**Hand-over after the visit: drive for dispensers and door locks**

The customer builds indoor dispensers and powered locks and wants a 36 mm planetary DC gear motor to turn the main shaft. They need 100,000 a year.

**What it must do**
- Run from 12 V DC on two wires soldered to 4 mm tabs. Their controller only swaps polarity to reverse it.
- Turn at 180 rpm or more against 0.25 N m, and at no more than 270 rpm unloaded.
- Survive 2.5 N m at the shaft, because the mechanism hits end stops and people force it.
- Carry 40 N sideways at the middle of the hub and 20 N along the shaft.
- Show no more than 1.5° of free turning play and 0.2 mm of end play.
- Last 500 running hours without service.
- Run beside people, so gear whine must be low.

**What it fits**
- A 3 mm bracket with a 22 mm hole and four M3 x 8 screws on a 28 mm circle.
- A hub with an 8 mm bore and a set screw, for a shaft 7 mm across its flat. The hub sits 7 to 20 mm in front of the bracket's rear face, against which the gearbox mounts.
- Behind that face, a tube of 42 mm bore and 105 mm depth, terminals included.
- Mass 450 g at most, as some units ride on a moving arm.

**Surroundings:** dry rooms, 0 to 40 °C, IP20.

**The maker:** a small-drives firm with presses, lathes, mills, moulding, casting, winding, plating and heat treatment. Its suppliers cover powder metal, forgings, extrusions, rubber, springs, magnets, electronics and standard parts.

## Design

## What the shaft asks of the motor

At 0.25 N m and 180 rpm the output is 4.7 W. The peak of 2.5 N m is ten times the running torque, so the peak sizes the teeth and the running load sizes the winding. The side load acts 13.5 mm in front of the mounting face. I design the output for 3 N m and 50 N to keep a margin.

## Choosing motor and reduction together

| Option | Result at the brief's limits | Verdict |
|---|---|---|
| Brushless motor | needs a board that reads polarity and commutates | loses to two plain wires |
| Brushed motor, 42 mm can | fills the 42 mm tube with no clearance | loses |
| Brushed motor, 35.8 mm can | leaves room for a flux ring outside | chosen |
| One stage, 5.2:1, slower winding | 0.25 / (5.2 x 0.9) = 53 mN m at the motor against 16; copper heat rises 11 times | loses |
| Two stages, suns of 17 and 17 | 13.7:1; 4,400 / 13.7 = 320 rpm free | too fast |
| Two stages, suns of 11 and 11 | 26.9:1; 164 rpm free | too slow |
| Two stages, suns of 17 and 11 | 3.706 x 5.182 = 19.2:1; 229 rpm free | chosen |

The 17-tooth sun goes first because it needs a bore for the motor shaft. An 11-tooth pinion would have only 0.84 mm between its 4.6 mm root and a 2.93 mm bore, too thin for pressed powder. The second sun needs no bore.

## Field and winding in a thin can

The core is 24 mm across and 30 long, with five teeth of 100 turns in 0.315 mm wire. A mean turn of about 75 mm gives 1.65 Ω a coil and 2.0 Ω between the brushes. I estimate 4,400 rpm free. At 16 mN m the winding takes about 0.6 A more than when free, or 0.9 A in all, and loses a further 1.2 V of 12, so the output falls to about 206 rpm.

Two ferrite arcs leave a 0.4 mm air gap. At an assumed 0.25 T there, the 0.91 mm can wall alone would have to carry 0.25 x 12.2 x 1.13 / 0.91 = 3.8 T, which steel cannot do. A 0.76 mm flux ring brings this to 2.1 T, the edge of saturation. Drawing the whole can that thick would add about 20 g, mostly where no flux runs. The ring's open seam lies over the middle of one magnet, where the wall carries least flux.

Yet at 0.25 T the winding would run free at 11.4 / (1,000 x 0.25 x 0.0122 x 1.257 x 0.030) = 99 rev/s, or 5,900 rpm; 4,400 takes 0.34 T, which by the same sum puts 2.8 T in the steel and so is unlikely. The field must be worked out before release, and the turns set to it.

A fan on the rotor draws air through the end plate, past the brushes and out of two vents in the can.

## Brushes that need no service

Each 3 x 5 mm brush sits on a leaf arm formed 15° past its working position. It starts at about 0.9 N, or 60 kPa, and has 2.5 mm to wear. The arm's travel is only 3.6 mm, so the force falls to about 0.3 N at the end. A longer arm would hold it better but has no room in the can. If the brushes spark as they wear, the arm must be thinner and formed further past.

## Two stages in one ring

One ring of 46 teeth, module 0.5, serves both stages. Both tooth sums divide by three (63 and 57), so three planets space evenly.

- **Second stage:** 2.5 / 5.18 = 0.48 N m on the sun is 58 N at each of three planets. Over a 5 mm face this is 58 / (5 x 0.5) x 3 = 70 MPa in the tooth root, taking 3 as the form factor. That is too much for plastic and easy for sintered steel, which yields at about 300 MPa.
- **First stage:** a stalled motor gives 0.15 N m, or 12 N a tooth and 20 MPa over 3.5 mm. Acetal yields at about 65 MPa, so it takes this; it runs at about 2 MPa and is quieter at motor speed.
- **Pins:** the second pins are 3 mm and overhang 2.65 mm to mid-planet. 115 N x 2.65 / 2.65 mm³ = 115 MPa.

The first carrier and second sun are one piece with no bearing. It centres itself between the planets and helps them share load.

## Holding the output shaft

Two 8 x 16 x 4 ball bearings sit on either side of a shoulder in the front flange, 5 mm apart between centres. At 40 N the front one takes 40 x 18.25 / 5 = 146 N and the rear one 106 N. The short spacing keeps the gearbox 28 mm long but multiplies the side load.

The carrier stops the shaft moving out and a circlip stops it moving in. Shims take up the play. The circlip ends 3.25 mm in front of the mounting face, clear of the hub at 7 mm.

Four M2.5 screws tie the flanges through the ring. At 0.65 N m each pulls about 0.65 / (0.2 x 0.0025) = 1,300 N. With friction of 0.15 at 15.1 mm radius the faces hold 11.8 N m, against a ring reaction of 2.4 N m.

## Pieces at 100,000 a year

| Pieces | Material and process | What this asks of the shape |
|---|---|---|
| Can, end plate | steel DC01, deep-drawn, pierced, zinc-plated | one sheet thickness, round corners |
| Flux ring | steel DC01, blanked and rolled | open seam, curled undersize |
| Magnets | ferrite, pressed, fired, ground | plain arcs |
| Magnet spring | spring steel wire, bent | large radius |
| Bushes | sintered bronze, oil-filled | no undercuts |
| Pinion, ring, carriers, second planets | sintered steel | spur teeth, thick walls |
| Brush holder, fan, first planets | PA6-GF30, PA6, acetal, moulded | draft, even walls |
| Commutator hub | bakelite moulded round the segments | copper anchored in resin |
| Terminals, brush arms, segments, wear washer | brass, phosphor bronze, copper, spring steel, stamped | holes clear of bends |
| Core, coils | stacked electrical steel; enamelled copper | open slot mouths |
| Motor shaft | stainless 420, headed, hardened, ground | plain cylinders |
| Output shaft | steel C45, turned, milled, ground | standard circlip groove |
| Spacer | brass C360, turned | plain ring |
| Flanges | zinc, die-cast, seats turned | draft, cored lumps |

Brushes, rivets, thrust washers, screws, dowel pins, bearings, shims, distance ring and circlip are bought.

## Order of assembly

1. Press the core on the shaft, bond the commutator, wind, hot-stake the hooks, add the fan, skim and balance.
2. Press the bush into the can. Fit the magnets against their stops, then the spring.
3. Build the end cap with its brush gear. Put the rotor in the can, hold the brushes apart with two pins through the air slots, close the can and stake its rim.
4. Add the flux ring, pinion and motor flange.
5. Rivet the output shaft into its carrier, fit it with its bearings in the front flange, then add circlip, ring and greased gears.
6. Mesh the two halves and tighten the tie screws.

## Check against the brief

| Target | Verdict |
|---|---|
| 12 V, two wires, 4 mm tabs, reversible | met: two tabs 4 mm wide, brushes in line with the magnets' middles, where they favour neither direction |
| 180 rpm at 0.25 N m | to be tested; about 206 estimated |
| 270 rpm free at most | likely missed as wound: 5,900 / 19.2 = 307 at 0.25 T, and the 229 estimated needs 0.34 T. At 0.25 T, 120 turns of 0.28 mm wire would give about 307 / 1.2 = 256 |
| 2.5 N m peak | met as a steady load if the planets share evenly: 70 MPa in the teeth against about 300, 115 MPa in the hardened pins against over 1,000; shocks at the end stops to be worked out from the rotor's energy and the stops' give, then tested |
| 40 N sideways, 20 N axial | to be tested: the front bearing takes 146 N together with any inward thrust, and its rating must be confirmed |
| Turning play 1.5° | met at nominal sizes: 0.67° from stage two and 1.40 / 5.18 = 0.27° from stage one, 0.94° in all. Tolerances have 0.56° left, or 0.07 mm at the second pins, and are still to be summed |
| End play 0.2 mm | to be tested: 0.05 mm plus the bearings' own play |
| 500 hours | to be tested: the brushes may lose 2.5 / 500 = 0.005 mm an hour; falling brush force is the main risk |
| Low whine | to be tested |
| Bracket and hub | met at nominal sizes: 22 mm pilot (it needs a minus tolerance to enter the 22 mm hole), M3 threads 6 deep for 5 mm of screw, flat from 6 to 21 mm |
| 42 mm tube, 105 mm deep | met: 37.4 mm over the flux ring's lips, 93 mm to the terminal tips |
| 450 g | met: 400 g |
| Dry rooms, IP20 | met: the widest opening is 5.4 mm, and the limit 12.5 mm. Fine dust can enter |
| 0 to 40 °C | to be tested; a stall heats the winding with 12 x 6 = 72 W, so the buyer must say how long one can last |

The staked motor cannot be opened, so worn brushes mean a new motor. The gearbox opens with four screws.

design.py (build123d, millimetres) builds the pieces and their assembly, and ends with product, the parts list, where each made piece names the folder of its shop programs. Its other words: bodies: what moves as one, the first standing still; joins: how the copies of a body hold; joints: a tree, each at 0 in the pose drawn; flexible: thin and springy; couples: gears, screws, belts and cables; springs: their two ends; order: each copy with the way it comes from, and how far; show: about six seconds of the product at work; stands: false if it is held, hung or bolted down; mounted: what a wall, door or bench holds; planet: wheels on a carrier; in_place: wound, tied or threaded where it sits; yearly: how many are made in a year; spec: the ratings, loads, sizes and flows of such a product; fills: oil, gas, sand, potting or vacuum in a vessel, not drawn. Part 1 of 2:

FILE: design.py
"""36 mm planetary gear motor: a 12 V brushed motor of the 555 size and a two-stage reducer of 19.2 to 1."""
import math

from build123d import *


# Pieces are drawn about z, the motor's axis. A name that ends in _Z is a station on it, from the can's rear rim.
UP = (Align.CENTER, Align.CENTER, Align.MIN)
SHEET = 0.91  # can and end plate
GAP = 0.15  # between faces that run past each other
HOLDER_PLAY = 0.2  # round the moulded pegs and collars in the plate

# Can
CAN_D, CAN_L, CAN_CORNER = 35.8, 57, 2
CAN_BORE = CAN_D - 2 * SHEET
BOSS_D, BOSS_H, BOSS_CORNER, BOSS_ROOT = 13, 4, 1.2, 0.6  # 500-series motor face
MOTOR_SCREW, MOTOR_SCREW_SPAN, MOTOR_SCREW_L = 3, 25, 5  # 500-series motor face: 2 x M3
BURR_H = 1  # collars drawn in for these threads
MOUTH_D = 34.7  # the rim is thinned to a step for the end plate
VENT_L, VENT_W, VENT_Z = 16, 5.4, 13.7
NOTCH_W, NOTCH_PITCH = 3, 5.1
TAB_W, TAB_ANGLE, TAB_REACH = 2, 48, 0.8  # tabs folded over the end plate
BARB_REACH, BARB_H = 0.4, 0.5  # stakes inside the rim, opposite the tabs
LANCE_L, LANCE_ARC, LANCE_DEEP, LANCE_Z, LANCE_ANGLE = 1.8, 8, 1.2, (24, 45), 60  # the magnets' stops, lanced in under the flux ring; arc: degrees

# Flux ring
SLEEVE_T, SLEEVE_L, SLEEVE_Z, SLEEVE_ARC, SLEEVE_LIP = 0.76, 36.8, 17, 334, 1.2  # it ends in two straight lips
SLEEVE_R, SLEEVE_START = CAN_D / 2 - 0.02, 90 + (360 - SLEEVE_ARC) / 2
SLEEVE_PRELOAD = 10  # degrees: it is curled tighter than it sits, and so grips the can with 14 N at 130 MPa
LOCK_ARC, LOCK_L, LOCK_DEEP = 9.5, 1.7, 0.7  # a tab on each side is pressed into a window of the can; arc: degrees
WINDOW_W, WINDOW_L, WINDOW_Z = 3.2, LOCK_L + 0.2, SLEEVE_Z + SLEEVE_L - LOCK_L / 2
HEIGHT = CAN_D / 2 + SLEEVE_T  # of the axis over the floor

# End plate, drawn at its stations
PLATE_Z, CROWN_Z, CUP_Z, NOSE_Z = 1, 0.3, -2.5, -3.6
CUP_ROOT, CUP_CORNER = 0.3, 1.1
PLATE_D, PLATE_BACK_Z = MOUTH_D - 0.06, PLATE_Z + SHEET
CROWN_FOOT, CROWN_TOP, NOSE_FOOT, NOSE_TOP, NOSE_HOLE = 23.6, 22, 8.6, 6.8, 5.6
SLOT_R, SLOT_W, SLOT_FROM, SLOT_ARC = 8.7, 1.5, 24, 40  # air inlets; two of them also take the pins that lift the brush arms
EYE_D, EYE_R = 2.5, 9
DENT_W, DENT_R, DENT_DEEP, RELIEF_W, RELIEF_R = 3.2, 14.4, 0.5, 5.5, 16.3
DIMPLE_D, DIMPLE_DEEP, DIMPLE_PITCH = 0.4, 0.1, 1.5
KEY_W = NOTCH_W - 0.2  # lug in the can's middle notch: it times the brushes

# Bushes: porous, and filled with oil
SEAT_D, BUSH_D, BUSH_L, BUSH_CHAMFER = 11.3, 11.34, 3, 0.3
BUSH_NOSE_D, BUSH_NOSE_H, BUSH_MOUTH_D, BUSH_MOUTH_H = 5.5, 1.7, 3.9, 0.4
REAR_BUSH_Z, FRONT_BUSH_Z = CUP_Z + SHEET + BUSH_L, CAN_L + BOSS_H - SHEET - BUSH_L  # their inner faces

# Brush gear
HOLDER_D, HOLDER_BORE, HOLDER_T = 33.4, 22.4, 2
PEG_R, PEG_ANGLE, PEG_HEAD_D, PEG_HEAD_H = 15.1, 30, 3.1, 0.6
PEG_D = 2
COLLAR_W, COLLAR_L, COLLAR_Z, DRAFT = 3, 6.6, -0.7, 2
TERMINAL_R, TERMINAL_T = 14.3, 0.46
BLADE_W, BLADE_TIP_Z, BLADE_ROOT_Z, BLADE_CORNER, NECK_W = 4, -8, -2, 1.1, 3.1  # 4 mm solder tab
BLADE_EYE_L, BLADE_EYE_W, BLADE_EYE_Z = 2.8, 2, -4.9
PAD_W, PAD_Z, ANCHOR_D = 8, 2.6, 1.2
ARM_T, ARM_W, ARM_Y, ARM_BEND, ARM_TIP, ARM_PRELOAD = 0.2, 7, 8, 1, 3, 15  # preload: degrees, 3.6 mm and 0.9 N at the brush
BRUSH_W, BRUSH_L, BRUSH_Z, TENON_W, TENON_H, TENON_GRIP = 3, 5, 8.8, 2.2, 1.2, 0.08  # 60 kPa on the commutator, 2.5 mm to wear
RIVET_D, RIVET_PITCH = 1.2, 3.6
ARM_X = TERMINAL_R - TERMINAL_T / 2  # the face on which the arm is riveted

# Rotor: 100 turns of 0.315 wire on each tooth give about 4400 rpm at 12 V
SHAFT_D, SHAFT_L, SHAFT_Z, SHAFT_CHAMFER = 3.17, 71.8, -4.6, 0.3
KNURL_D, PINION_BORE = 3, 2.93  # over the crests of the pinion's seat, which so passes clear through core and bush
SLIP_BORE, PRESS_BORE = 3.2, 3.15  # in what slides on the shaft, and in what is pressed on it
POLES, TURNS, WIRE = 5, 100, 0.315
CORE_D, CORE_L, CORE_Z, CORE_HUB, TOOTH_W, SHOE_BORE, SLOT_MOUTH = 24, 30, 20.5, 7.2, 3.2, 21.2, 2
COIL_BUILD = [(3.4, 0.65), (7.4, 3.5), (9.3, 3.2), (10.3, 0.3)]  # along the tooth, depth of wire on it
COMM_D, COMM_Z, SEGMENT_T, SEGMENT_TRIM, SLIT = 8, 5.1, 0.61, 0.1, 0.7
SKIM, TRACK_END_Z = 0.1, 13.5  # taken off the track once the rotor is wound
CLAW_Z = 4  # each segment's rear end dives under the resin
TANG_W, TANG_BEND, HOOK_R, HOOK_L = 1.8, 0.6, 6.9, 1.2  # its tang is a hook, folded shut over the wire
CREST_R, CREST_H = COIL_BUILD[1]
LEAD_Z = CORE_Z - CREST_H
TANG_Z = LEAD_Z + WIRE / 2 + SEGMENT_T
HUB_D, HUB_TAIL_D, HUB_LEAD, BAND_D, BAND_Z = 7.6, 6, 0.6, 10.9, 14.5  # a band of the hub lies over the segments at their tangs
FAN_D, FAN_BORE, FAN_T, FAN_Z = 30, 21.4, 1.2, 16.5
FAN_LEG_R, FAN_LEG_W, FAN_TONGUE_W, FAN_TONGUE_L = 11.3, 4, 1.65, 3  # the core's coat leaves 1.7 of a slot's mouth
FAN_BLADES, FAN_BLADE_L, FAN_BLADE_T, FAN_BLADE_H = 10, 3.4, 1.1, 3.2
WASHER_D, WASHER_T, SPACER_D, END_PLAY = 7, 0.5, 5, 0.4
HUB_Z, SPACER_END_Z = REAR_BUSH_Z + END_PLAY / 2 + WASHER_T, FRONT_BUSH_Z - END_PLAY / 2 - WASHER_T

# Field
AIR_GAP, MAGNET_L, MAGNET_Z, MAGNET_ARC, GLUE = 0.4, 33, 19, 130, 0.05
SPRING_WIRE, SPRING_LEG, SPRING_Z, SPRING_PRELOAD = 1, 20, 28, 12  # preload: degrees
SPRING_ON = CAN_BORE / 2 - SPRING_WIRE / 2  # the legs lie in the corners between magnet and can
SPRING_ANGLE = math.radians(90 - MAGNET_ARC / 2) - math.asin(SPRING_WIRE / 2 / SPRING_ON)
SPRING_X, SPRING_R = SPRING_ON * math.cos(SPRING_ANGLE), SPRING_ON * math.sin(SPRING_ANGLE)

# Gears
MODULE, PRESSURE, THINNING, PLANETS = 0.5, 20, 0.03, 3
RING_TEETH, SUN_TEETH, PLANET_TEETH = 46, (17, 11), (14, 17)  # first and second stage
SUN_SHIFT, PLANET_SHIFT, TIP_CUT, RING_TIP_D = 0.36, 0.2, 0.03, 22.4
PLANET_THINNING = (0.07, THINNING)  # the moulded planets need more backlash
ORBIT = [MODULE * (RING_TEETH - teeth) / 2 for teeth in PLANET_TEETH]
STAGE = [1 + RING_TEETH / teeth for teeth in SUN_TEETH]
PLANET_W, PLANET_BORE, PIN_D, PIN_HOLE, PIN_L = (3.5, 5), (2.1, 3.03), (2.005, 3.005), (1.99, 2.99), (6, 8)  # the pins are m6, their holes P7
PINION_W, CARRIER_D, CARRIER_T = 4.5, (21.6, 21.4), (2.6, 3)
DISH_D, DISH_H, TOOTH_LEAD = 10.6, 0.6, 0.3  # room for the pinion's end in the first carrier; chamfer of teeth that slide into mesh
SUN_L = GAP + PLANET_W[1]  # its end meets the output shaft before the planets can be pinched

# Gearbox
BOX_D, FLANGE_T, RING_L, FRONT_L, EDGE = 36, 5.5, 13.5, 9, 0.3
SPIGOT_D, SPIGOT_H, RECESS, WEAR_T, WEAR_BORE = 25, 0.6, 1, 0.3, 10.6  # flanges centre in the ring
RECESS_EDGE = 0.25  # clears the R0.2 at the spigots' roots
SLIP, CAST_WALL = 0.08, 2  # play of the spigots; wall of the die castings
HEAD_BORE, HEAD_FLOOR, MOTOR_SCREW_HOLE = 6.2, 2.5, 3.4
TIE_R, TIE_ANGLE, TIES = 15.1, 45, 4
TIE_D, TIE_L, TIE_HOLE = 2.5, 20, 2.7
POCKET_W, POCKET_R, POCKET_SIDE, POCKET_FLOOR, POCKET_CORNER = 7.4, 3.3, 2.1, 2.5, 1
PILOT_D, PILOT_H, MOUNT_PCD, MOUNT_D, MOUNT_CORE, MOUNT_DEEP, MOUNT_DRILLED = 22, 2, 28, 3, 2.5, 6, 7.5  # 36 mm gearbox face: 4 x M3
BEARING_D, BEARING_W, INNER_RING_D = 16, 4, 10.6  # the 688's narrow form, ISO 15 series 18
BEARING_PROUD, SHOULDER_D, ROOM_D, HUB_WALL = 0.3, 14.6, 22, 1.5
OUT_D, OUT_REACH, FLAT_ACROSS, FLAT_L, OUT_CHAMFER = 8, 21, 7, 15, 0.4  # 8 h7 shaft with a flat for a set screw
OUT_POSE = 15
FLUTES, FLUTE_R, SPLINE_ROOT_D, SPLINE_GRIP = 6, 1.7, 6.2, 0.02  # spline between shaft and carrier
FLARE_D, FLARE_H, FLARE_STOCK = 9, 0.5, 0.3  # the spline's end is riveted into a countersink
SHIM_D, SHIM_BORE, SHIM_T = 10, 8.05, 0.2  # the shims are picked to take up the end play
DISTANCE_T, BEARING_FLOAT = 1, 0.05  # ring between the inner rings; the housing's shoulder is so much thinner
CLIP_T, GROOVE_D, GROOVE_W = 0.8, 7.6, 0.9  # DIN 471
RING_Z = CAN_L + FLANGE_T
FRONT_Z = RING_Z + RING_L
FACE_Z = FRONT_Z + FRONT_L
PLANET_Z = (RING_Z + RECESS, RING_Z + RECESS + PLANET_W[0] + CARRIER_T[0] + 2 * GAP)
CARRIER_Z = [z + w + GAP for z, w in zip(PLANET_Z, PLANET_W)]
BEARING_Z = [CARRIER_Z[1] + CARRIER_T[1] + SHIM_T + k * (BEARING_W + DISTANCE_T) for k in (0, 1)]
CLIP_Z = BEARING_Z[1] + BEARING_W + SHIM_T
SPIGOT_FIT_D, LIP_H, BOSS_FIT_D = SPIGOT_D - SLIP, RECESS - 0.2, BOSS_D + 0.1
BEARING_FIT_D, JOURNAL_D = BEARING_D + 0.005, OUT_D + 0.005  # H6 and k5: the ring that turns is tight, the other slides
ROOM_FLOOR, SHOULDER_FROM, SHOULDER_TO = (z - FRONT_Z for z in (BEARING_Z[0] + BEARING_PROUD, BEARING_Z[0] + BEARING_W, BEARING_Z[1] - BEARING_FLOAT))
OUT_L, GROOVE_AT = FACE_Z + OUT_REACH - CARRIER_Z[1], CLIP_Z + CLIP_T - GROOVE_W - CARRIER_Z[1]


def polar(r, degrees):
    return r * math.cos(math.radians(degrees)), r * math.sin(math.radians(degrees))


TIE_PLACES = [polar(TIE_R, TIE_ANGLE + k * 360 / TIES) for k in range(TIES)]
MOUNT_PLACES = [polar(MOUNT_PCD / 2, 90 * k) for k in range(4)]
MOTOR_SCREW_PLACES = [(side * MOTOR_SCREW_SPAN / 2, 0) for side in (1, -1)]
PEG_PLACES = [polar(PEG_R, half + side * PEG_ANGLE) for half in (0, 180) for side in (1, -1)]
PIN_PLACES = [[polar(r, k * 360 / PLANETS) for k in range(PLANETS)] for r in ORBIT]
CARRIER_POSE = (OUT_POSE * STAGE[1], OUT_POSE)
PIN_POSE = [[polar(r, turn + k * 360 / PLANETS) for k in range(PLANETS)] for r, turn in zip(ORBIT, CARRIER_POSE)]


def turned(points):
    """A solid of revolution about z from (radius, z) corners; a third number rounds the corner."""
    with BuildPart() as body:
        with BuildSketch(Plane.XZ) as section:
            Polygon(*[p[:2] for p in points], align=None)
            for r, z, radius in (p for p in points if len(p) == 3):
                fillet(section.vertices().sort_by_distance((r, z, 0))[0], radius)
        revolve(axis=Axis.Z)
    return body.part


def wall_strip(r, t, z, length, arc, middle, rear=0, front=0):
    """A strip of a round wall of inside radius r, with its rear or its front end pushed in so far."""
    with BuildPart() as strip:
        with BuildSketch(Plane.XZ.rotated((0, 0, middle - arc / 2))):
            Polygon((r - rear, z), (r + t - rear, z), (r + t - front, z + length), (r - front, z + length), align=None)
        revolve(axis=Axis.Z, revolution_arc=arc)
    return strip.part


def make_ring(outside, bore, length):
    with BuildPart() as ring:
        Cylinder(outside / 2, length, align=UP)
        Hole(bore / 2)
    return ring.part


# ---------------------------------------------------------------- stator
def can_form(t):
    """The drawn cup, filled: its outside at t = 0, its inside at t = SHEET."""
    r, boss, face, top = CAN_D / 2 - t, BOSS_D / 2 - t, CAN_L - t, CAN_L + BOSS_H - t
    return turned([(0, 0), (r, 0), (r, face, CAN_CORNER - t), (boss, face, BOSS_ROOT + t), (boss, top, BOSS_CORNER - t), (0, top)])


def make_can(staked=True):
    with BuildPart() as can:
        add(can_form(0))
        add(can_form(SHEET), mode=Mode.SUBTRACT)
        Cylinder(MOUTH_D / 2, PLATE_BACK_Z, align=UP, mode=Mode.SUBTRACT)
        with Locations((0, 0, CAN_L - SHEET)):
            Cylinder(SEAT_D / 2, BOSS_H - BOSS_CORNER + SHEET, align=UP, mode=Mode.SUBTRACT)
            Hole(NOSE_HOLE / 2)
        with BuildSketch(Plane.XY.offset(CAN_L - SHEET)):
            with Locations(MOTOR_SCREW_PLACES):
                Circle(MOTOR_SCREW / 2 + 0.5)
        extrude(amount=-BURR_H)
        with Locations(MOTOR_SCREW_PLACES):
            Hole(MOTOR_SCREW / 2)
        with BuildSketch(Plane.YZ):  # a vent and a window on each side
            with Locations((0, VENT_Z)):
                SlotOverall(VENT_L, VENT_W)
            with Locations((0, WINDOW_Z)):
                Rectangle(WINDOW_W, WINDOW_L)
        extrude(amount=CAN_D, both=True, mode=Mode.SUBTRACT)
        with Locations((CAN_D / 2, 0)), GridLocations(0, NOTCH_PITCH, 1, 3):
            Box(6, NOTCH_W, PLATE_BACK_Z, align=UP, mode=Mode.SUBTRACT)
        if staked:
            with PolarLocations(CAN_D / 2, 2, -TAB_ANGLE, 2 * TAB_ANGLE, endpoint=True):
                Box(3, TAB_W, PLATE_Z / 2, align=UP, mode=Mode.SUBTRACT)
            for middle, reach, high in ((0, TAB_REACH, PLATE_Z / 2), (180, BARB_REACH, BARB_H)):
                with BuildSketch(Plane.XY.offset(PLATE_Z)):
                    with PolarLocations(MOUTH_D / 2 - reach / 2 + 0.1, 2, middle - TAB_ANGLE, 2 * TAB_ANGLE, endpoint=True):
                        Rectangle(reach + 0.2, TAB_W)
                extrude(amount=-high)
            with PolarLocations(MOUTH_D / 2, 2, 180 - TAB_ANGLE, 2 * TAB_ANGLE, endpoint=True):  # where the barbs were shaved from
                Box(BARB_REACH, TAB_W, PLATE_Z - BARB_H, align=UP, mode=Mode.SUBTRACT)
            beside = [(z, side * (90 - MAGNET_ARC / 2 - LANCE_ARC / 2)) for z in LANCE_Z for side in (1, -1)]
            ahead = [(MAGNET_Z + MAGNET_L, side * LANCE_ANGLE) for side in (1, -1)]
            for z, middle in beside + ahead:  # two stops beside each magnet, and one ahead of it
                add(wall_strip(CAN_BORE / 2 - 1, 3, z, LANCE_L, LANCE_ARC, middle), mode=Mode.SUBTRACT)
                add(wall_strip(CAN_BORE / 2, SHEET, z, LANCE_L, LANCE_ARC, middle, rear=LANCE_DEEP))
    return can.part


def make_flux_ring(staked=True):
    with BuildPart() as ring:
        with BuildSketch(Plane.XZ.rotated((0, 0, SLEEVE_START))):
            with Locations((SLEEVE_R, 0)):
                Rectangle(SLEEVE_T, SLEEVE_L, align=Align.MIN)
        revolve(axis=Axis.Z, revolution_arc=SLEEVE_ARC)
        for end in ring.faces().filter_by(Plane.XY, reverse=True).filter_by(GeomType.PLANE):
            extrude(end, amount=SLEEVE_LIP)
        for middle in (0, 180) if staked else ():
            add(wall_strip(SLEEVE_R - 1, 3, SLEEVE_L - LOCK_L, LOCK_L, LOCK_ARC, middle), mode=Mode.SUBTRACT)
            add(wall_strip(SLEEVE_R, SLEEVE_T, SLEEVE_L - LOCK_L, LOCK_L, LOCK_ARC, middle, front=LOCK_DEEP))
    return ring.part


def make_magnet(stock=0):
    inner, outer = CORE_D / 2 + AIR_GAP - stock, CAN_BORE / 2 - GLUE + stock
    with BuildPart() as magnet:
        with BuildSketch(Plane.XZ.rotated((0, 0, -MAGNET_ARC / 2))):
            with Locations((inner, 0)):
                Rectangle(outer - inner, MAGNET_L, align=Align.MIN)
        revolve(axis=Axis.Z, revolution_arc=MAGNET_ARC)
    return magnet.part


def make_magnet_spring():
    with BuildPart() as spring:
        with BuildLine(Plane.YZ) as path:
            Line((-SPRING_R, SPRING_LEG), (-SPRING_R, 0))
            ThreePointArc((-SPRING_R, 0), (0, -SPRING_R), (SPRING_R, 0))
            Line((SPRING_R, 0), (SPRING_R, SPRING_LEG))
        with BuildSketch(Plane.XY.offset(SPRING_LEG)):
            with Locations((0, -SPRING_R)):
                Circle(SPRING_WIRE / 2)
        sweep(path=path.line)
    return spring.part


def make_bush(stock=0):
    r, bore, edge, top = (BUSH_D + stock) / 2, (SLIP_BORE - stock) / 2, BUSH_L - BUSH_CHAMFER, BUSH_L + BUSH_NOSE_H
    return turned([(bore, 0), (r, 0), (r, edge), (r - 0.2, edge), (r - 0.2 - BUSH_CHAMFER, BUSH_L), (BUSH_NOSE_D / 2, BUSH_L), (BUSH_NOSE_D / 2, top),
                   (BUSH_MOUTH_D / 2, top), (bore + 0.2, top - BUSH_MOUTH_H), (bore, top - BUSH_MOUTH_H)])


# ---------------------------------------------------------------- end cap
def plate_form(t):
    """All that lies ahead of the plate's outer face (t = 0) or of its inner face (t = SHEET)."""
    crown = t * math.tan(math.atan2(PLATE_Z - CROWN_Z, (CROWN_FOOT - CROWN_TOP) / 2) / 2)
    nose = t * math.tan(math.atan2(CUP_Z - NOSE_Z, (NOSE_FOOT - NOSE_TOP) / 2) / 2)
    boss = BOSS_D / 2 - t
    with BuildPart() as form:
        add(turned([(0, 5), (CAN_D, 5), (CAN_D, PLATE_Z + t), (CROWN_FOOT / 2 - crown, PLATE_Z + t), (CROWN_TOP / 2 - crown, CROWN_Z + t, 1.4 - t),
                    (boss, CROWN_Z + t, CUP_ROOT + t), (boss, CUP_Z + t, CUP_CORNER - t), (NOSE_FOOT / 2 - nose, CUP_Z + t), (NOSE_TOP / 2 - nose, NOSE_Z + t), (0, NOSE_Z + t)]))
        with Locations((0, 0, PLATE_Z + t)):  # two half-sheared dents at the rim
            with PolarLocations((DENT_R + CAN_D / 2) / 2, 2, 90):
                Box(CAN_D / 2 - DENT_R, DENT_W, DENT_DEEP, align=UP, mode=Mode.SUBTRACT)
    return form.part


def plate_openings():
    with BuildSketch() as openings:
        Circle(NOSE_HOLE / 2)
        with PolarLocations(EYE_R, 2, 90):
            Circle(EYE_D / 2)
        for start in (SLOT_FROM, 180 - SLOT_FROM - SLOT_ARC, 180 + SLOT_FROM, -SLOT_FROM - SLOT_ARC):
            SlotArc(Edge.make_circle(SLOT_R, start_angle=start, end_angle=start + SLOT_ARC), SLOT_W)
        with Locations(PEG_PLACES):
            Circle((PEG_D + HOLDER_PLAY) / 2)
        with PolarLocations(TERMINAL_R, 2):
            RectangleRounded(COLLAR_W + HOLDER_PLAY, COLLAR_L + HOLDER_PLAY, 0.6)
    return openings.sketch


def plate_outline():
    with BuildSketch() as outline:
        Circle(PLATE_D / 2)
        Rectangle(CAN_D / 2 - 0.2, KEY_W, align=(Align.MIN, Align.CENTER))
        with PolarLocations(RELIEF_R + 1, 2, 90):
            RectangleRounded(2, RELIEF_W, 0.4, mode=Mode.SUBTRACT)
    return outline.sketch


def dimple_places():
    """The stipple that planishes the plate's two flat rings."""
    openings, places = plate_openings(), []
    for spot in GridLocations(DIMPLE_PITCH, DIMPLE_PITCH, 24, 24):
        x, y, _ = spot.position
        r = math.hypot(x, y)
        flat = CROWN_FOOT / 2 + 0.4 < r < RELIEF_R + 0.4 or BOSS_D / 2 + 1 < r < CROWN_TOP / 2 - 0.7
        if flat and not (abs(x) < RELIEF_W / 2 and abs(y) > DENT_R - 0.4) and openings.distance_to((x, y, 0)) > DIMPLE_D:
            places.append((x, y, PLATE_Z if r > CROWN_TOP / 2 else CROWN_Z))
    return places


def make_end_plate():
    with BuildPart() as plate:
        add(plate_form(0))
        add(plate_form(SHEET), mode=Mode.SUBTRACT)
        extrude(plate_outline(), amount=10, both=True, mode=Mode.INTERSECT)
        extrude(plate_openings(), amount=10, both=True, mode=Mode.SUBTRACT)
        with Locations((0, 0, CUP_Z + CUP_CORNER)):
            Cylinder(SEAT_D / 2, 5, align=UP, mode=Mode.SUBTRACT)
        with Locations(dimple_places()):
            Cone(DIMPLE_D / 2, DIMPLE_D / 4, DIMPLE_DEEP, align=UP, mode=Mode.SUBTRACT)
    return plate.part


def terminal_outline():
    """Across the terminal, and along the motor's axis."""
    blade, neck, pad, end = BLADE_W / 2, NECK_W / 2, PAD_W / 2, BRUSH_Z + ARM_W / 2
    half = [(blade - BLADE_CORNER, BLADE_TIP_Z), (blade, BLADE_TIP_Z + BLADE_CORNER), (blade, BLADE_ROOT_Z), (neck, BLADE_ROOT_Z + 0.2), (neck, PAD_Z), (pad, PAD_Z), (pad, end)]
    return half + [(-x, z) for x, z in reversed(half)]


def make_terminal():
    with BuildPart() as terminal:
        with BuildSketch(Plane.YZ.offset(ARM_X)) as flat:
            Polygon(*terminal_outline(), align=None)
            fillet(flat.vertices(), 0.2)
            with Locations((0, BLADE_EYE_Z)):
                SlotOverall(BLADE_EYE_L, BLADE_EYE_W, rotation=90, mode=Mode.SUBTRACT)
            with Locations((0, PAD_Z)):
                Circle(ANCHOR_D / 2, mode=Mode.SUBTRACT)
            with Locations((RIVET_PITCH / 2, BRUSH_Z), (-RIVET_PITCH / 2, BRUSH_Z)):
                Circle(RIVET_D / 2 + 0.05, mode=Mode.SUBTRACT)
        extrude(amount=TERMINAL_T)
    return terminal.part


def make_brush_holder(staked=True, filled=False):
    with BuildPart() as holder:
        with BuildSketch(Plane.XY.offset(PLATE_BACK_Z)):
            Circle(HOLDER_D / 2)
            Circle(HOLDER_BORE / 2, mode=Mode.SUBTRACT)
            with PolarLocations(DENT_R + 1.8, 2, 90):  # clear of the plate's dents
                RectangleRounded(4, RELIEF_W + 1, 0.8, mode=Mode.SUBTRACT)
        extrude(amount=HOLDER_T)
        with BuildSketch(Plane.XY.offset(PLATE_BACK_Z)):
            with PolarLocations(TERMINAL_R, 2):
                RectangleRounded(COLLAR_W, COLLAR_L, 0.5)
        extrude(amount=COLLAR_Z - PLATE_BACK_Z, taper=DRAFT)
        fillet(holder.edges().group_by(Axis.Z)[0], 0.25)
        with BuildSketch(Plane.XY.offset(PLATE_BACK_Z)):
            with Locations(PEG_PLACES):
                Circle(PEG_D / 2)
        extrude(amount=-SHEET - (0 if staked else PEG_HEAD_H * (PEG_HEAD_D / PEG_D) ** 2))
        if staked:
            with Locations((0, 0, PLATE_Z - PEG_HEAD_H)):
                with Locations(PEG_PLACES):
                    add(turned([(0, 0), (PEG_HEAD_D / 2, 0, 0.2), (PEG_HEAD_D / 2, PEG_HEAD_H), (0, PEG_HEAD_H)]))
        if not filled:
            with PolarLocations(0, 2):  # the terminals are moulded in
                add(make_terminal(), mode=Mode.SUBTRACT)
    return holder.part


def make_brush_arm():
    with BuildPart() as arm:
        with BuildSketch() as section:
            Polygon((ARM_X, -PAD_W / 2), (ARM_X, ARM_Y + ARM_T), (-ARM_TIP, ARM_Y + ARM_T), (-ARM_TIP, ARM_Y), (ARM_X - ARM_T, ARM_Y), (ARM_X - ARM_T, -PAD_W / 2), align=None)
            fillet(section.vertices().sort_by_distance((ARM_X, ARM_Y + ARM_T, 0))[0], ARM_BEND + ARM_T)
            fillet(section.vertices().sort_by_distance((ARM_X - ARM_T, ARM_Y, 0))[0], ARM_BEND)
        extrude(amount=ARM_W / 2, both=True)
        with BuildSketch(Plane.YZ.offset(ARM_X)):
            with GridLocations(RIVET_PITCH, 0, 2, 1):
                Circle(RIVET_D / 2 + 0.05)
        extrude(amount=-ARM_T, mode=Mode.SUBTRACT)
        with Locations((0, ARM_Y, 0)):
            Box(TENON_W, 1, BRUSH_L, mode=Mode.SUBTRACT)
    return arm.part


# ---------------------------------------------------------------- rotor
def make_motor_shaft():
    r, seat, c, step = SHAFT_D / 2, KNURL_D / 2, SHAFT_CHAMFER, SHAFT_L - PINION_W
    return turned([(0, 0), (r - c, 0), (r, c), (r, step - c), (seat, step), (seat, SHAFT_L - c), (seat - c, SHAFT_L), (0, SHAFT_L)])


def make_core(bore=PRESS_BORE):
    with BuildPart() as core:
        with BuildSketch():
            Circle(CORE_D / 2)
            Circle(SHOE_BORE / 2, mode=Mode.SUBTRACT)
            with PolarLocations(CORE_D / 2, POLES, 180 / POLES):
                Rectangle(5, SLOT_MOUTH, mode=Mode.SUBTRACT)
            with PolarLocations(0, POLES):
                Rectangle(SHOE_BORE / 2 + 0.5, TOOTH_W, align=(Align.MIN, Align.CENTER))
            Circle(CORE_HUB / 2)
            Circle(bore / 2, mode=Mode.SUBTRACT)
        extrude(amount=CORE_L)
    return core.part


def make_coil():
    with BuildPart() as coil:
        for along, build in COIL_BUILD:
            with BuildSketch(Plane((along, 0, CORE_L / 2), x_dir=(0, 1, 0), z_dir=(1, 0, 0))):
                RectangleRounded(TOOTH_W + 2 * build, CORE_L + 2 * build, build)
        loft(ruled=True)
        Box(CORE_D, TOOTH_W, CORE_L, align=UP, mode=Mode.SUBTRACT)
        for side in (1, -1):  # the winding is one wire, which runs on to the next coils through the hooks of two segments
            near, far = (polar(math.hypot(HOOK_R, y), side * (180 / POLES - math.degrees(math.atan2(y, HOOK_R)))) for y in (TANG_W / 2 + WIRE, 0))
            with BuildLine(Plane.XY.offset(-CREST_H), mode=Mode.PRIVATE) as lead:
                FilletPolyline((CREST_R + 0.4, side * 0.8), near, far, radius=WIRE)
            with BuildSketch(lead.wires()[0] ^ 0):
                Circle(WIRE / 2)
            sweep(path=lead.wires()[0])
    return coil.part


def segment_form(t):
    """The room inside the segments' outer face as pressed (t = 0) or inside the back of their copper (t = SEGMENT_T)."""
    r, z, knee = COMM_D / 2 + SKIM - t, TANG_Z - SEGMENT_T + t, COMM_Z + t * math.tan(math.pi / 8)
    return turned([(0, knee - r), (r, knee, 1.1 - t), (r, z, TANG_BEND + t), (2 * HOOK_R, z), (2 * HOOK_R, TANG_Z + 3), (0, TANG_Z + 3)])


def make_segment(edge=0, folded=True, skimmed=True):
    """A bar with a claw at the rear and a hook at the front. edge: what the trim die leaves."""
    apex, start, end = (SLIT / 2 - edge) / math.sin(math.pi / POLES), COMM_Z + 0.4 - edge, TANG_Z - SEGMENT_T - TANG_BEND - SEGMENT_TRIM + edge
    reach = HOOK_R if folded else HOOK_R + math.pi * (WIRE + SEGMENT_T) / 2 + HOOK_L
    with BuildPart() as segment:
        add(segment_form(0))
        add(segment_form(SEGMENT_T), mode=Mode.SUBTRACT)
        with BuildSketch(Plane.YZ):
            with Locations((0, start)):
                Rectangle(COMM_D, end - start, align=(Align.CENTER, Align.MIN))
            with Locations((0, CLAW_Z - edge)):
                Rectangle(TANG_W + 2 * edge, TANG_Z, align=(Align.CENTER, Align.MIN))
        extrude(amount=reach + edge, mode=Mode.INTERSECT)
        with BuildSketch():
            Polygon((apex, 0), *[Vector(apex, 0) + polar(2 * reach, side * 180 / POLES) for side in (-1, 1)], align=None)
        extrude(amount=TANG_Z, mode=Mode.INTERSECT)
        if skimmed:
            add(make_ring(BAND_D, COMM_D, TRACK_END_Z), mode=Mode.SUBTRACT)
        if folded:
            with BuildSketch(Plane.XZ):
                with Locations((HOOK_R, LEAD_Z)):
                    Circle(WIRE / 2 + SEGMENT_T)
                    Circle(WIRE / 2, mode=Mode.SUBTRACT)
                    Rectangle(HOOK_R, HOOK_R, align=(Align.MAX, Align.CENTER), mode=Mode.SUBTRACT)
                with Locations((HOOK_R, LEAD_Z - WIRE / 2)):
                    Rectangle(HOOK_L, SEGMENT_T, align=Align.MAX)
            extrude(amount=TANG_W / 2, both=True)
    return segment.part


def hub_form(*bore):
    r, band, tail = HUB_D / 2, BAND_D / 2, HUB_TAIL_D / 2
    return turned([(r - 0.1 - HUB_LEAD, HUB_Z), (r - 0.1, HUB_Z + HUB_LEAD), (r + 0.05, BAND_Z), (band - 0.1, BAND_Z), (band, TANG_Z), (band - 0.1, TANG_Z + 0.4), (tail + 0.2, TANG_Z + 1.5), (tail, CORE_Z), *bore])


def make_commutator_hub():
    with BuildPart() as hub:
        add(hub_form((SLIP_BORE / 2, CORE_Z), (SLIP_BORE / 2, HUB_Z)))
        with PolarLocations(0, POLES, 180 / POLES):  # the segments are moulded in
            add(make_segment(SEGMENT_TRIM, folded=False, skimmed=False), mode=Mode.SUBTRACT)
    return hub.part


def make_fan():
    with BuildPart() as fan:
        add(make_ring(FAN_D, FAN_BORE, FAN_T))
        with BuildSketch():
            with PolarLocations((FAN_D + FAN_BORE) / 4, FAN_BLADES):
                Rectangle(FAN_BLADE_L, FAN_BLADE_T)
        extrude(amount=-FAN_BLADE_H, taper=1)
        fillet([edge for edge in fan.edges().group_by(Axis.Z)[2] if edge.geom_type == GeomType.LINE], 0.3)
        with BuildSketch(Plane.XY.offset(FAN_T)):  # legs, which stand on the core's face
            with PolarLocations(FAN_LEG_R, POLES, 180 / POLES):
                Rectangle(FAN_BLADE_T, FAN_LEG_W)
        extrude(amount=CORE_Z - FAN_Z - FAN_T)
        with BuildSketch(Plane.XY.offset(CORE_Z - FAN_Z)):  # their tongues go into the mouths of its slots
            with PolarLocations(FAN_LEG_R, POLES, 180 / POLES):
                Rectangle(FAN_BLADE_T, FAN_TONGUE_W)
        extrude(amount=FAN_TONGUE_L, taper=1)
    return fan.part


def make_spacer():
    return make_ring(SPACER_D, SLIP_BORE, SPACER_END_Z - CORE_Z - CORE_L)


# ---------------------------------------------------------------- gears
def toothed(teeth, shift, inner, outer, thinning, round_root=True):
    """An involute outline between two radii, with a tooth on +x."""
    base, pitch = MODULE * teeth / 2 * math.cos(math.radians(PRESSURE)), 360 / teeth
    foot = max(base, inner + 0.25 * MODULE * round_root)

    def half(r):  # the tooth's half angle at that radius
        a, b = math.radians(PRESSURE), math.acos(base / r)
        return math.degrees((math.pi / 2 + 2 * shift * math.tan(a) - thinning / MODULE) / teeth + math.tan(a) - a - math.tan(b) + b)

    flank = [(r, half(r)) for r in (foot, 0.6 * foot + 0.4 * outer, outer)]
    with BuildSketch() as outline:
        with BuildLine():
            for middle in (k * pitch for k in range(teeth)):
                for side in (-1, 1):
                    ThreePointArc(*[polar(r, middle + side * a) for r, a in flank])
                ThreePointArc(polar(outer, middle - half(outer)), polar(outer, middle), polar(outer, middle + half(outer)))
                ThreePointArc(polar(foot, middle + half(foot)), polar(inner, middle + pitch / 2), polar(foot, middle + pitch - half(foot)))
        make_face()
    return outline.sketch


def gear(teeth, shift, thinning=THINNING):
    r = MODULE * (teeth / 2 + shift)
    return toothed(teeth, shift, r - 1.25 * MODULE, r + MODULE - TIP_CUT, thinning)


def planet_teeth(stage):
    return gear(PLANET_TEETH[stage], PLANET_SHIFT, PLANET_THINNING[stage])


def sun_teeth():
    return gear(SUN_TEETH[1], SUN_SHIFT)


def pointed(teeth, length):
    """Spur teeth whose tips are chamfered at the front end."""
    r = teeth.bounding_box().max.X
    with BuildPart() as wheel:
        extrude(teeth, amount=length, dir=(0, 0, 1))
        add(turned([(r - TOOTH_LEAD - 0.15, length), (r - 0.15, length - TOOTH_LEAD), (r + 1, length - TOOTH_LEAD), (r + 1, length)]), mode=Mode.SUBTRACT)
    return wheel.part


def flutes():
    with BuildSketch() as grooves:
        with PolarLocations(SPLINE_ROOT_D / 2 + FLUTE_R, FLUTES):
            Circle(FLUTE_R)
    return grooves.sketch


def spline_hole():
    with BuildSketch() as hole:
        Circle((OUT_D - SPLINE_GRIP) / 2)
        add(flutes(), mode=Mode.SUBTRACT)
    return hole.sketch


def flare():
    return turned([(0, 0), (FLARE_D / 2, 0), (FLARE_D / 2 - FLARE_H + 0.1, FLARE_H), (0, FLARE_H)])


def ring_teeth():
    return toothed(RING_TEETH, PLANET_SHIFT, RING_TIP_D / 2, MODULE * (RING_TEETH / 2 + PLANET_SHIFT + 1.2), -THINNING, round_root=False)


def make_pinion(bore=PINION_BORE):
    with BuildPart() as pinion:
        add(pointed(gear(SUN_TEETH[0], SUN_SHIFT), PINION_W))
        Hole(bore / 2)
    return pinion.part


def make_planet(stage, stock=0):
    with BuildPart() as planet:
        extrude(planet_teeth(stage), amount=PLANET_W[stage], dir=(0, 0, 1))
        Hole((PLANET_BORE[stage] - stock) / 2)
    return planet.part


def make_carrier(stage, stock=0):
    """The first is one piece with the second stage's sun; the second is splined to the output shaft."""
    with BuildPart() as carrier:
        Cylinder(CARRIER_D[stage] / 2, CARRIER_T[stage], align=UP)
        with Locations(PIN_PLACES[stage]):
            Hole((PIN_HOLE[stage] - stock) / 2)
        if stage == 0:
            Cone(DISH_D / 2 + 0.2, DISH_D / 2, DISH_H, align=UP, mode=Mode.SUBTRACT)
            with Locations((0, 0, CARRIER_T[0])):
                add(pointed(sun_teeth(), SUN_L))
        else:
            extrude(spline_hole(), amount=CARRIER_T[1], dir=(0, 0, 1), mode=Mode.SUBTRACT)
            add(flare(), mode=Mode.SUBTRACT)
    return carrier.part


def make_ring_gear():
    r, recess, c = BOX_D / 2, SPIGOT_D / 2, RECESS_EDGE
    rear = [(0, RECESS), (recess, RECESS), (recess, c), (recess + c, 0), (r, 0)]
    with BuildPart() as ring:
        add(turned(rear + [(x, RING_L - z) for x, z in reversed(rear)]))
        extrude(ring_teeth(), amount=RING_L, dir=(0, 0, 1), mode=Mode.SUBTRACT)
        with Locations(TIE_PLACES):
            Hole(TIE_HOLE / 2)
    return ring.part


# ---------------------------------------------------------------- gearbox
def motor_flange_cores():
    """What the die leaves hollow: two pockets toward the motor, and the seats of the motor's screws."""
    slope, bore, hole = math.tan(math.radians(DRAFT)), HEAD_BORE / 2, MOTOR_SCREW_HOLE / 2
    with BuildPart() as cores:
        with BuildSketch(Plane.XY.offset(-1)) as pockets:
            Circle(BOX_D / 2 - CAST_WALL)
            Circle(BOSS_D / 2 + CAST_WALL, mode=Mode.SUBTRACT)
            Rectangle(BOX_D, HEAD_BORE + 2 * CAST_WALL, mode=Mode.SUBTRACT)
            with Locations(TIE_PLACES):
                Circle(TIE_D + 0.6, mode=Mode.SUBTRACT)
            fillet(pockets.vertices(), 0.8)
        extrude(amount=1 + HEAD_FLOOR, taper=DRAFT)
        fillet(cores.edges().group_by(Axis.Z)[-1], 0.4)
        with Locations(MOTOR_SCREW_PLACES):
            add(turned([(0, -1), (hole + 4 * slope, -1), (hole, HEAD_FLOOR), (bore, HEAD_FLOOR), (bore + 5 * slope, HEAD_FLOOR + 5), (0, HEAD_FLOOR + 5)]))
    return cores.part


def make_motor_flange():
    bore, r, spigot, top = BOSS_FIT_D / 2, BOX_D / 2, SPIGOT_FIT_D / 2, FLANGE_T + SPIGOT_H
    with BuildPart() as flange:
        add(turned([(bore + BOSS_ROOT, 0), (r - EDGE, 0), (r, EDGE), (r, FLANGE_T), (spigot, FLANGE_T), (spigot, top), (bore, top), (bore, BOSS_ROOT)]))
        add(motor_flange_cores(), mode=Mode.SUBTRACT)
        with Locations(TIE_PLACES):
            Hole(TIE_D / 2)
    return flange.part


def front_flange_cores():
    """What the die leaves hollow: a pocket and a hole for each tie screw, and a groove round the bearings' hub."""
    flare, slope = math.degrees(math.atan2(POCKET_W / 2 - POCKET_R, BOX_D / 2 - TIE_R)), math.tan(math.radians(DRAFT))
    hub, room, end = BEARING_D / 2 + HUB_WALL, ROOM_D / 2, FRONT_L - CAST_WALL - 1
    with BuildSketch() as pocket:
        with BuildLine():
            heel = CenterArc((TIE_R, 0), POCKET_R, 90 + flare, 180 - 2 * flare)
            side = PolarLine(heel @ 0, POCKET_SIDE, flare)
            mouth = JernArc(side @ 1, side % 1, POCKET_CORNER, 60)
            lip = PolarLine(mouth @ 1, 4, flare + 60)
            mirror([side, mouth, lip], Plane.XZ)
            Line(lip @ 1, ((lip @ 1).X, -(lip @ 1).Y))
        make_face()
    with BuildPart() as cores:
        with BuildSketch(Plane.XY.offset(POCKET_FLOOR)):
            with PolarLocations(0, TIES, TIE_ANGLE):
                add(pocket.sketch)
        extrude(amount=FRONT_L, dir=(0, 0, 1), taper=-DRAFT)
        add(turned([(hub - (end + 2) * slope, -2), (room + (end + 2) * slope, -2), (room, end, 0.6), (hub, end, 0.6)]))
        with Locations((0, 0, POCKET_FLOOR)), Locations(TIE_PLACES):
            Cone(TIE_HOLE / 2, TIE_HOLE / 2 + 4 * slope, 4, align=(Align.CENTER, Align.CENTER, Align.MAX))
    return cores.part


def make_front_flange():
    r, pilot, spigot, seat, neck, top = BOX_D / 2, PILOT_D / 2, SPIGOT_FIT_D / 2, BEARING_FIT_D / 2, SHOULDER_D / 2, FRONT_L + PILOT_H
    outside = [(ROOM_D / 2, -LIP_H), (spigot, -LIP_H), (spigot, 0), (r, 0), (r, FRONT_L - EDGE), (r - EDGE, FRONT_L), (pilot, FRONT_L), (pilot, top - EDGE), (pilot - EDGE, top)]
    inside = [(seat + EDGE, top), (seat, top - EDGE), (seat, SHOULDER_TO), (neck, SHOULDER_TO), (neck, SHOULDER_FROM), (seat, SHOULDER_FROM), (seat, ROOM_FLOOR + EDGE), (seat + EDGE, ROOM_FLOOR), (ROOM_D / 2, ROOM_FLOOR)]
    with BuildPart() as flange:
        add(turned(outside + inside))
        add(front_flange_cores(), mode=Mode.SUBTRACT)
        with Locations((0, 0, FRONT_L)), Locations(MOUNT_PLACES):
            Hole(MOUNT_D / 2, MOUNT_DEEP)
            Hole(MOUNT_CORE / 2, MOUNT_DRILLED)
    return flange.part


def make_output_shaft(riveted=True):
    r, journal, c, start = OUT_D / 2, JOURNAL_D / 2, OUT_CHAMFER, 0 if riveted else -FLARE_STOCK
    with BuildPart() as shaft:
        add(turned([(0, start), (journal - c, start), (journal, start + c), (journal, GROOVE_AT), (GROOVE_D / 2, GROOVE_AT), (GROOVE_D / 2, GROOVE_AT + GROOVE_W),
                    (r, GROOVE_AT + GROOVE_W), (r, OUT_L - c), (r - c, OUT_L), (0, OUT_L)]))
        extrude(flutes(), amount=CARRIER_T[1], both=True, mode=Mode.SUBTRACT)
        with Locations((0, FLAT_ACROSS, OUT_L - FLAT_L)):
            Box(OUT_D, OUT_D, FLAT_L, align=UP, mode=Mode.SUBTRACT)
        if riveted:
            add(flare())
    return shaft.part


def make_wear_washer():
    return make_ring(SPIGOT_D - 0.2, WEAR_BORE, WEAR_T)


# ---------------------------------------------------------------- bought parts
def make_pan_screw(d, length, head_d, head_h):
    with BuildPart() as screw:
        add(turned([(0, -length), (d / 2 - 0.3, -length), (d / 2, 0.3 - length), (d / 2, 0), (head_d / 2, 0), (head_d / 2, head_h, 0.55 * head_h), (0, head_h)]))
        with Locations((0, 0, 0.4 * head_h)):
            with PolarLocations(0, 2, 0, 180):
                Box(d, 0.25 * d, head_h, align=UP, mode=Mode.SUBTRACT)
    return screw.part


def make_brush():
    with BuildPart() as brush:
        Box(BRUSH_W, ARM_Y, BRUSH_L, align=(Align.CENTER, Align.MIN, Align.CENTER))
        Box(TENON_W + TENON_GRIP, ARM_Y + TENON_H, BRUSH_L, align=(Align.CENTER, Align.MIN, Align.CENTER))
        Hole(COMM_D / 2)
    return brush.part


def make_rivet():
    r, grip, head = RIVET_D / 2, TERMINAL_T + ARM_T, 0.6 * RIVET_D
    dome = ((1.75 * r) ** 2 + head**2) / (2 * head)
    with BuildPart() as rivet:
        with Locations((0, 0, head - dome)):
            Sphere(dome)
        split(bisect_by=Plane.XY)
        mirror(about=Plane.XY.offset(-grip / 2))
        with Locations((0, 0, -grip)):
            Cylinder(r, grip, align=UP)
    return rivet.part


def make_pin(stage):
    with BuildPart() as pin:
        Cylinder(PIN_D[stage] / 2, PIN_L[stage], align=UP)
        chamfer(pin.edges().filter_by(GeomType.CIRCLE), 0.15)
    return pin.part


def make_circlip():
    inner, lug = GROOVE_D / 2, 3.2
    with BuildPart() as clip:
        with BuildSketch():
            with Locations((0, 0.3)):
                Circle(inner + 1.2)
            with Locations((0, -0.6 * inner)):
                Rectangle(6.6, inner + lug, align=(Align.CENTER, Align.MAX))
            Circle(inner + lug, mode=Mode.INTERSECT)
            Circle(inner, mode=Mode.SUBTRACT)
            Rectangle(1.8, 2 * (inner + lug), align=(Align.CENTER, Align.MAX), mode=Mode.SUBTRACT)
            with Locations((-2.1, -5.4), (2.1, -5.4)):
                Circle(0.6, mode=Mode.SUBTRACT)
        extrude(amount=CLIP_T)
    return clip.part


def at(z, turn=0, place=(0, 0)):
    """A piece's place: at that station, beside the axis, turned about its own."""
    return Plane((0, 0, HEIGHT), x_dir=(0, 1, 0), z_dir=(1, 0, 0)).location * Pos(*place, z) * Rot(0, 0, turn)

if __name__ == "__main__":
    bush, magnet, terminal, arm, brush, rivet = make_bush(), make_magnet(), make_terminal(), make_brush_arm(), make_brush(), make_rivet()
    coil, segment, washer, shim = make_coil(), make_segment(), make_ring(WASHER_D, SLIP_BORE, WASHER_T), make_ring(SHIM_D, SHIM_BORE, SHIM_T)
    planet, pin = [make_planet(0), make_planet(1)], [make_pin(0), make_pin(1)]
    inner_ring, outer_ring = make_ring(INNER_RING_D, OUT_D, BEARING_W), make_ring(BEARING_D, INNER_RING_D + 0.1, BEARING_W)  # balls and shields go with the outer ring
    motor_screw, tie_screw = make_pan_screw(MOTOR_SCREW, MOTOR_SCREW_L, 5.6, 2.4), make_pan_screw(TIE_D, TIE_L, 5, 2.1)
    rolled = [[(turn + k * 360 / PLANETS) * (1 - RING_TEETH / teeth) for k in range(PLANETS)] for teeth, turn in zip(PLANET_TEETH, CARRIER_POSE)]  # each planet in mesh with the ring
    assembly = Compound(children=[
        at(0) * make_can(),  # Can-1
        at(SLEEVE_Z) * make_flux_ring(),  # Flux ring-1
        *[at(MAGNET_Z, a) * magnet for a in (90, 270)],  # Magnet
        at(SPRING_Z, 180) * Pos(SPRING_X, 0, 0) * make_magnet_spring(),  # Magnet spring-1
        at(FRONT_BUSH_Z) * bush,  # Bush-1
        at(REAR_BUSH_Z) * Rot(180, 0, 0) * bush,  # Bush-2
        at(0) * make_end_plate(),  # End plate-1
        at(0) * make_brush_holder(),  # Brush holder-1
        *[at(0, a) * terminal for a in (0, 180)],  # Terminal
        *[at(BRUSH_Z, a) * arm for a in (0, 180)],  # Brush arm
        *[at(BRUSH_Z, a) * brush for a in (0, 180)],  # Brush
        *[at(BRUSH_Z, a) * Pos(ARM_X + TERMINAL_T, side * RIVET_PITCH / 2, 0) * Rot(0, 90, 0) * rivet for a in (0, 180) for side in (1, -1)],  # Rivet
        at(SHAFT_Z) * make_motor_shaft(),  # Motor shaft-1
        at(CORE_Z) * make_core(),  # Core-1
        *[at(CORE_Z, k * 360 / POLES) * coil for k in range(POLES)],  # Coil
        at(0) * make_commutator_hub(),  # Commutator hub-1
        *[at(0, (k + 0.5) * 360 / POLES) * segment for k in range(POLES)],  # Commutator segment
        at(FAN_Z) * make_fan(),  # Fan-1
        at(CORE_Z + CORE_L) * make_spacer(),  # Spacer-1
        *[at(z) * washer for z in (HUB_Z - WASHER_T, SPACER_END_Z)],  # Thrust washer
        at(SHAFT_Z + SHAFT_L - PINION_W, 180 + CARRIER_POSE[0] * STAGE[0]) * make_pinion(),  # Pinion-1
        at(CAN_L) * make_motor_flange(),  # Motor flange-1
        *[at(CAN_L + HEAD_FLOOR, 0, p) * motor_screw for p in MOTOR_SCREW_PLACES],  # Motor screw
        at(RING_Z + SPIGOT_H) * make_wear_washer(),  # Wear washer-1
        at(RING_Z) * make_ring_gear(),  # Ring gear-1
        *[at(PLANET_Z[0], a, p) * planet[0] for a, p in zip(rolled[0], PIN_POSE[0])],  # First planet
        at(CARRIER_Z[0], CARRIER_POSE[0]) * make_carrier(0),  # Sun carrier-1
        *[at(CARRIER_Z[0] + CARRIER_T[0] - PIN_L[0], 0, p) * pin[0] for p in PIN_POSE[0]],  # First pin
        *[at(PLANET_Z[1], a, p) * planet[1] for a, p in zip(rolled[1], PIN_POSE[1])],  # Second planet
        at(CARRIER_Z[1], OUT_POSE) * make_carrier(1),  # Output carrier-1
        *[at(CARRIER_Z[1] + CARRIER_T[1] - PIN_L[1], 0, p) * pin[1] for p in PIN_POSE[1]],  # Second pin
        at(CARRIER_Z[1], OUT_POSE) * make_output_shaft(),  # Output shaft-1
        at(FRONT_Z) * make_front_flange(),  # Front flange-1
        *[at(z) * inner_ring for z in BEARING_Z],  # Bearing inner ring
        *[at(z) * outer_ring for z in BEARING_Z],  # Bearing outer ring
        at(BEARING_Z[0] + BEARING_W) * make_ring(SHIM_D, SHIM_BORE, DISTANCE_T),  # Distance ring-1
        *[at(z - SHIM_T) * shim for z in (BEARING_Z[0], CLIP_Z)],  # Shim
        at(CLIP_Z) * make_circlip(),  # Circlip-1
        *[at(FRONT_Z + POCKET_FLOOR, 0, p) * tie_screw for p in TIE_PLACES],  # Tie screw
    ])


def made(name, material, finish, **more):
    return {name: {"folder": name.lower().replace(" ", "_"), "material": material, "finish": finish, **more}}


def copies(name, count):
    return [f"{name}-{k + 1}" for k in range(count)]


def put(names, way, travel):
    """A step along the axis: from the front (1) or from the rear (-1)."""
    return {"put": [names] if isinstance(names, str) else names, "from": [way, 0, 0], "travel": travel}


def hinge(name, on, z, place=(0, 0)):
    return {"name": name, "type": "hinge", "on": on, "moves": name, "at": list(at(z, 0, place).position), "axis": [1, 0, 0]}


BEARING = "ball bearing 688ZZ W4, 8 x 16 x 4"
RATIO = STAGE[0] * STAGE[1]
STAGES = list(enumerate([("First planet", "rotor", "Pinion-1", "carrier"), ("Second planet", "carrier", "Sun carrier-1", "output")]))
product = {
    "name": "36 mm planetary gear motor",
    "yearly": 100000,
    "pieces": {
        **made("Can", "steel DC01", "zinc steel", set=True),
        **made("Flux ring", "steel DC01", "zinc steel", flexible=True, set=True),
        **made("Magnet", "ceramic ferrite magnet", "dark grey ferrite"),
        **made("Magnet spring", "spring steel", "steel", flexible=True),
        **made("Bush", "sintered bronze", "#8a5238 bronze"),
        **made("End plate", "steel DC01", "zinc steel"),
        **made("Brush holder", "PA6-GF30", "white plastic", set=True),
        **made("Terminal", "brass C260", "brass"),
        **made("Brush arm", "phosphor bronze", "phosphor bronze", flexible=True),
        **made("Motor shaft", "stainless steel 420", "steel"),
        **made("Core", "electrical steel M400-50A", "dark grey steel"),
        **made("Coil", "copper winding", "copper"),
        **made("Commutator hub", "bakelite", "black plastic"),
        **made("Commutator segment", "copper ETP", "copper", set=True),
        **made("Fan", "PA6", "black plastic"),
        **made("Spacer", "brass C360", "brass"),
        **made("Pinion", "sintered steel", "steel"),
        **made("Motor flange", "zinc", "zinc"),
        **made("Wear washer", "spring steel", "steel"),
        **made("Ring gear", "sintered steel", "blackened steel"),
        **made("First planet", "acetal (POM)", "white plastic"),  # quiet at the motor's speed
        **made("Sun carrier", "sintered steel", "steel"),
        **made("Second planet", "sintered steel", "steel"),
        **made("Output carrier", "sintered steel", "steel"),
        **made("Output shaft", "steel C45", "steel", set=True),
        **made("Front flange", "zinc", "zinc"),
        "Brush": {"bought": f"motor carbon brush {BRUSH_W} x {BRUSH_L} x 5.2, copper-graphite, with a tenon for a leaf arm", "material": "copper-graphite", "finish": "dark grey graphite", "grams": 0.23},
        "Rivet": {"bought": f"RIVET {RIVET_D}x{TERMINAL_T + ARM_T:.2f}", "material": "copper", "finish": "copper"},
        "Thrust washer": {"bought": "plastic washer M3, 3.2 x 7 x 0.5, nylon", "material": "nylon", "finish": "white plastic", "grams": 0.02},
        "Motor screw": {"bought": f"ISO7045 M{MOTOR_SCREW}x{MOTOR_SCREW_L}"},
        "Tie screw": {"bought": f"ISO7045 M{TIE_D}x{TIE_L}"},
        "First pin": {"bought": "hardened dowel pin 2 m6 x 6, steel, ISO 8734", "material": "hardened steel, 60 HRC", "finish": "ground steel", "grams": 0.15},
        "Second pin": {"bought": "hardened dowel pin 3 m6 x 8, steel, ISO 8734", "material": "hardened steel, 60 HRC", "finish": "ground steel", "grams": 0.44},
        "Bearing inner ring": {"bought": BEARING, "material": "bearing steel", "finish": "steel", "grams": 1.1},
        "Bearing outer ring": {"bought": BEARING, "material": "bearing steel", "finish": "steel", "grams": 2},
        "Shim": {"bought": "shim ring 8 x 10 x 0.2, steel", "material": "steel strip, cold rolled", "finish": "steel", "grams": 0.04},
        "Distance ring": {"bought": "shim ring 8 x 10 x 1, steel", "material": "steel strip, cold rolled", "finish": "steel", "grams": 0.22},
        "Circlip": {"bought": "shaft circlip DIN 471 8 x 0.8, groove 7.6 x 0.9", "material": "spring steel", "finish": "blackened spring steel", "grams": 0.235, "flexible": True},
    },
    # Spacer, thrust washers and shims are free on their shafts
    "bodies": {
        "frame": ["Can-1"],
        "rotor": ["Motor shaft-1", "Core-1", "Commutator hub-1", "Fan-1", "Spacer-1", "Pinion-1", *copies("Coil", POLES), *copies("Commutator segment", POLES), *copies("Thrust washer", 2)],
        "carrier": ["Sun carrier-1", *copies("First pin", PLANETS)],
        "output": ["Output shaft-1", "Output carrier-1", "Distance ring-1", "Circlip-1", *copies("Second pin", PLANETS), *copies("Bearing inner ring", 2), *copies("Shim", 2)],
        **{copy.lower(): [copy] for _, (name, *_) in STAGES for copy in copies(name, PLANETS)},
    },
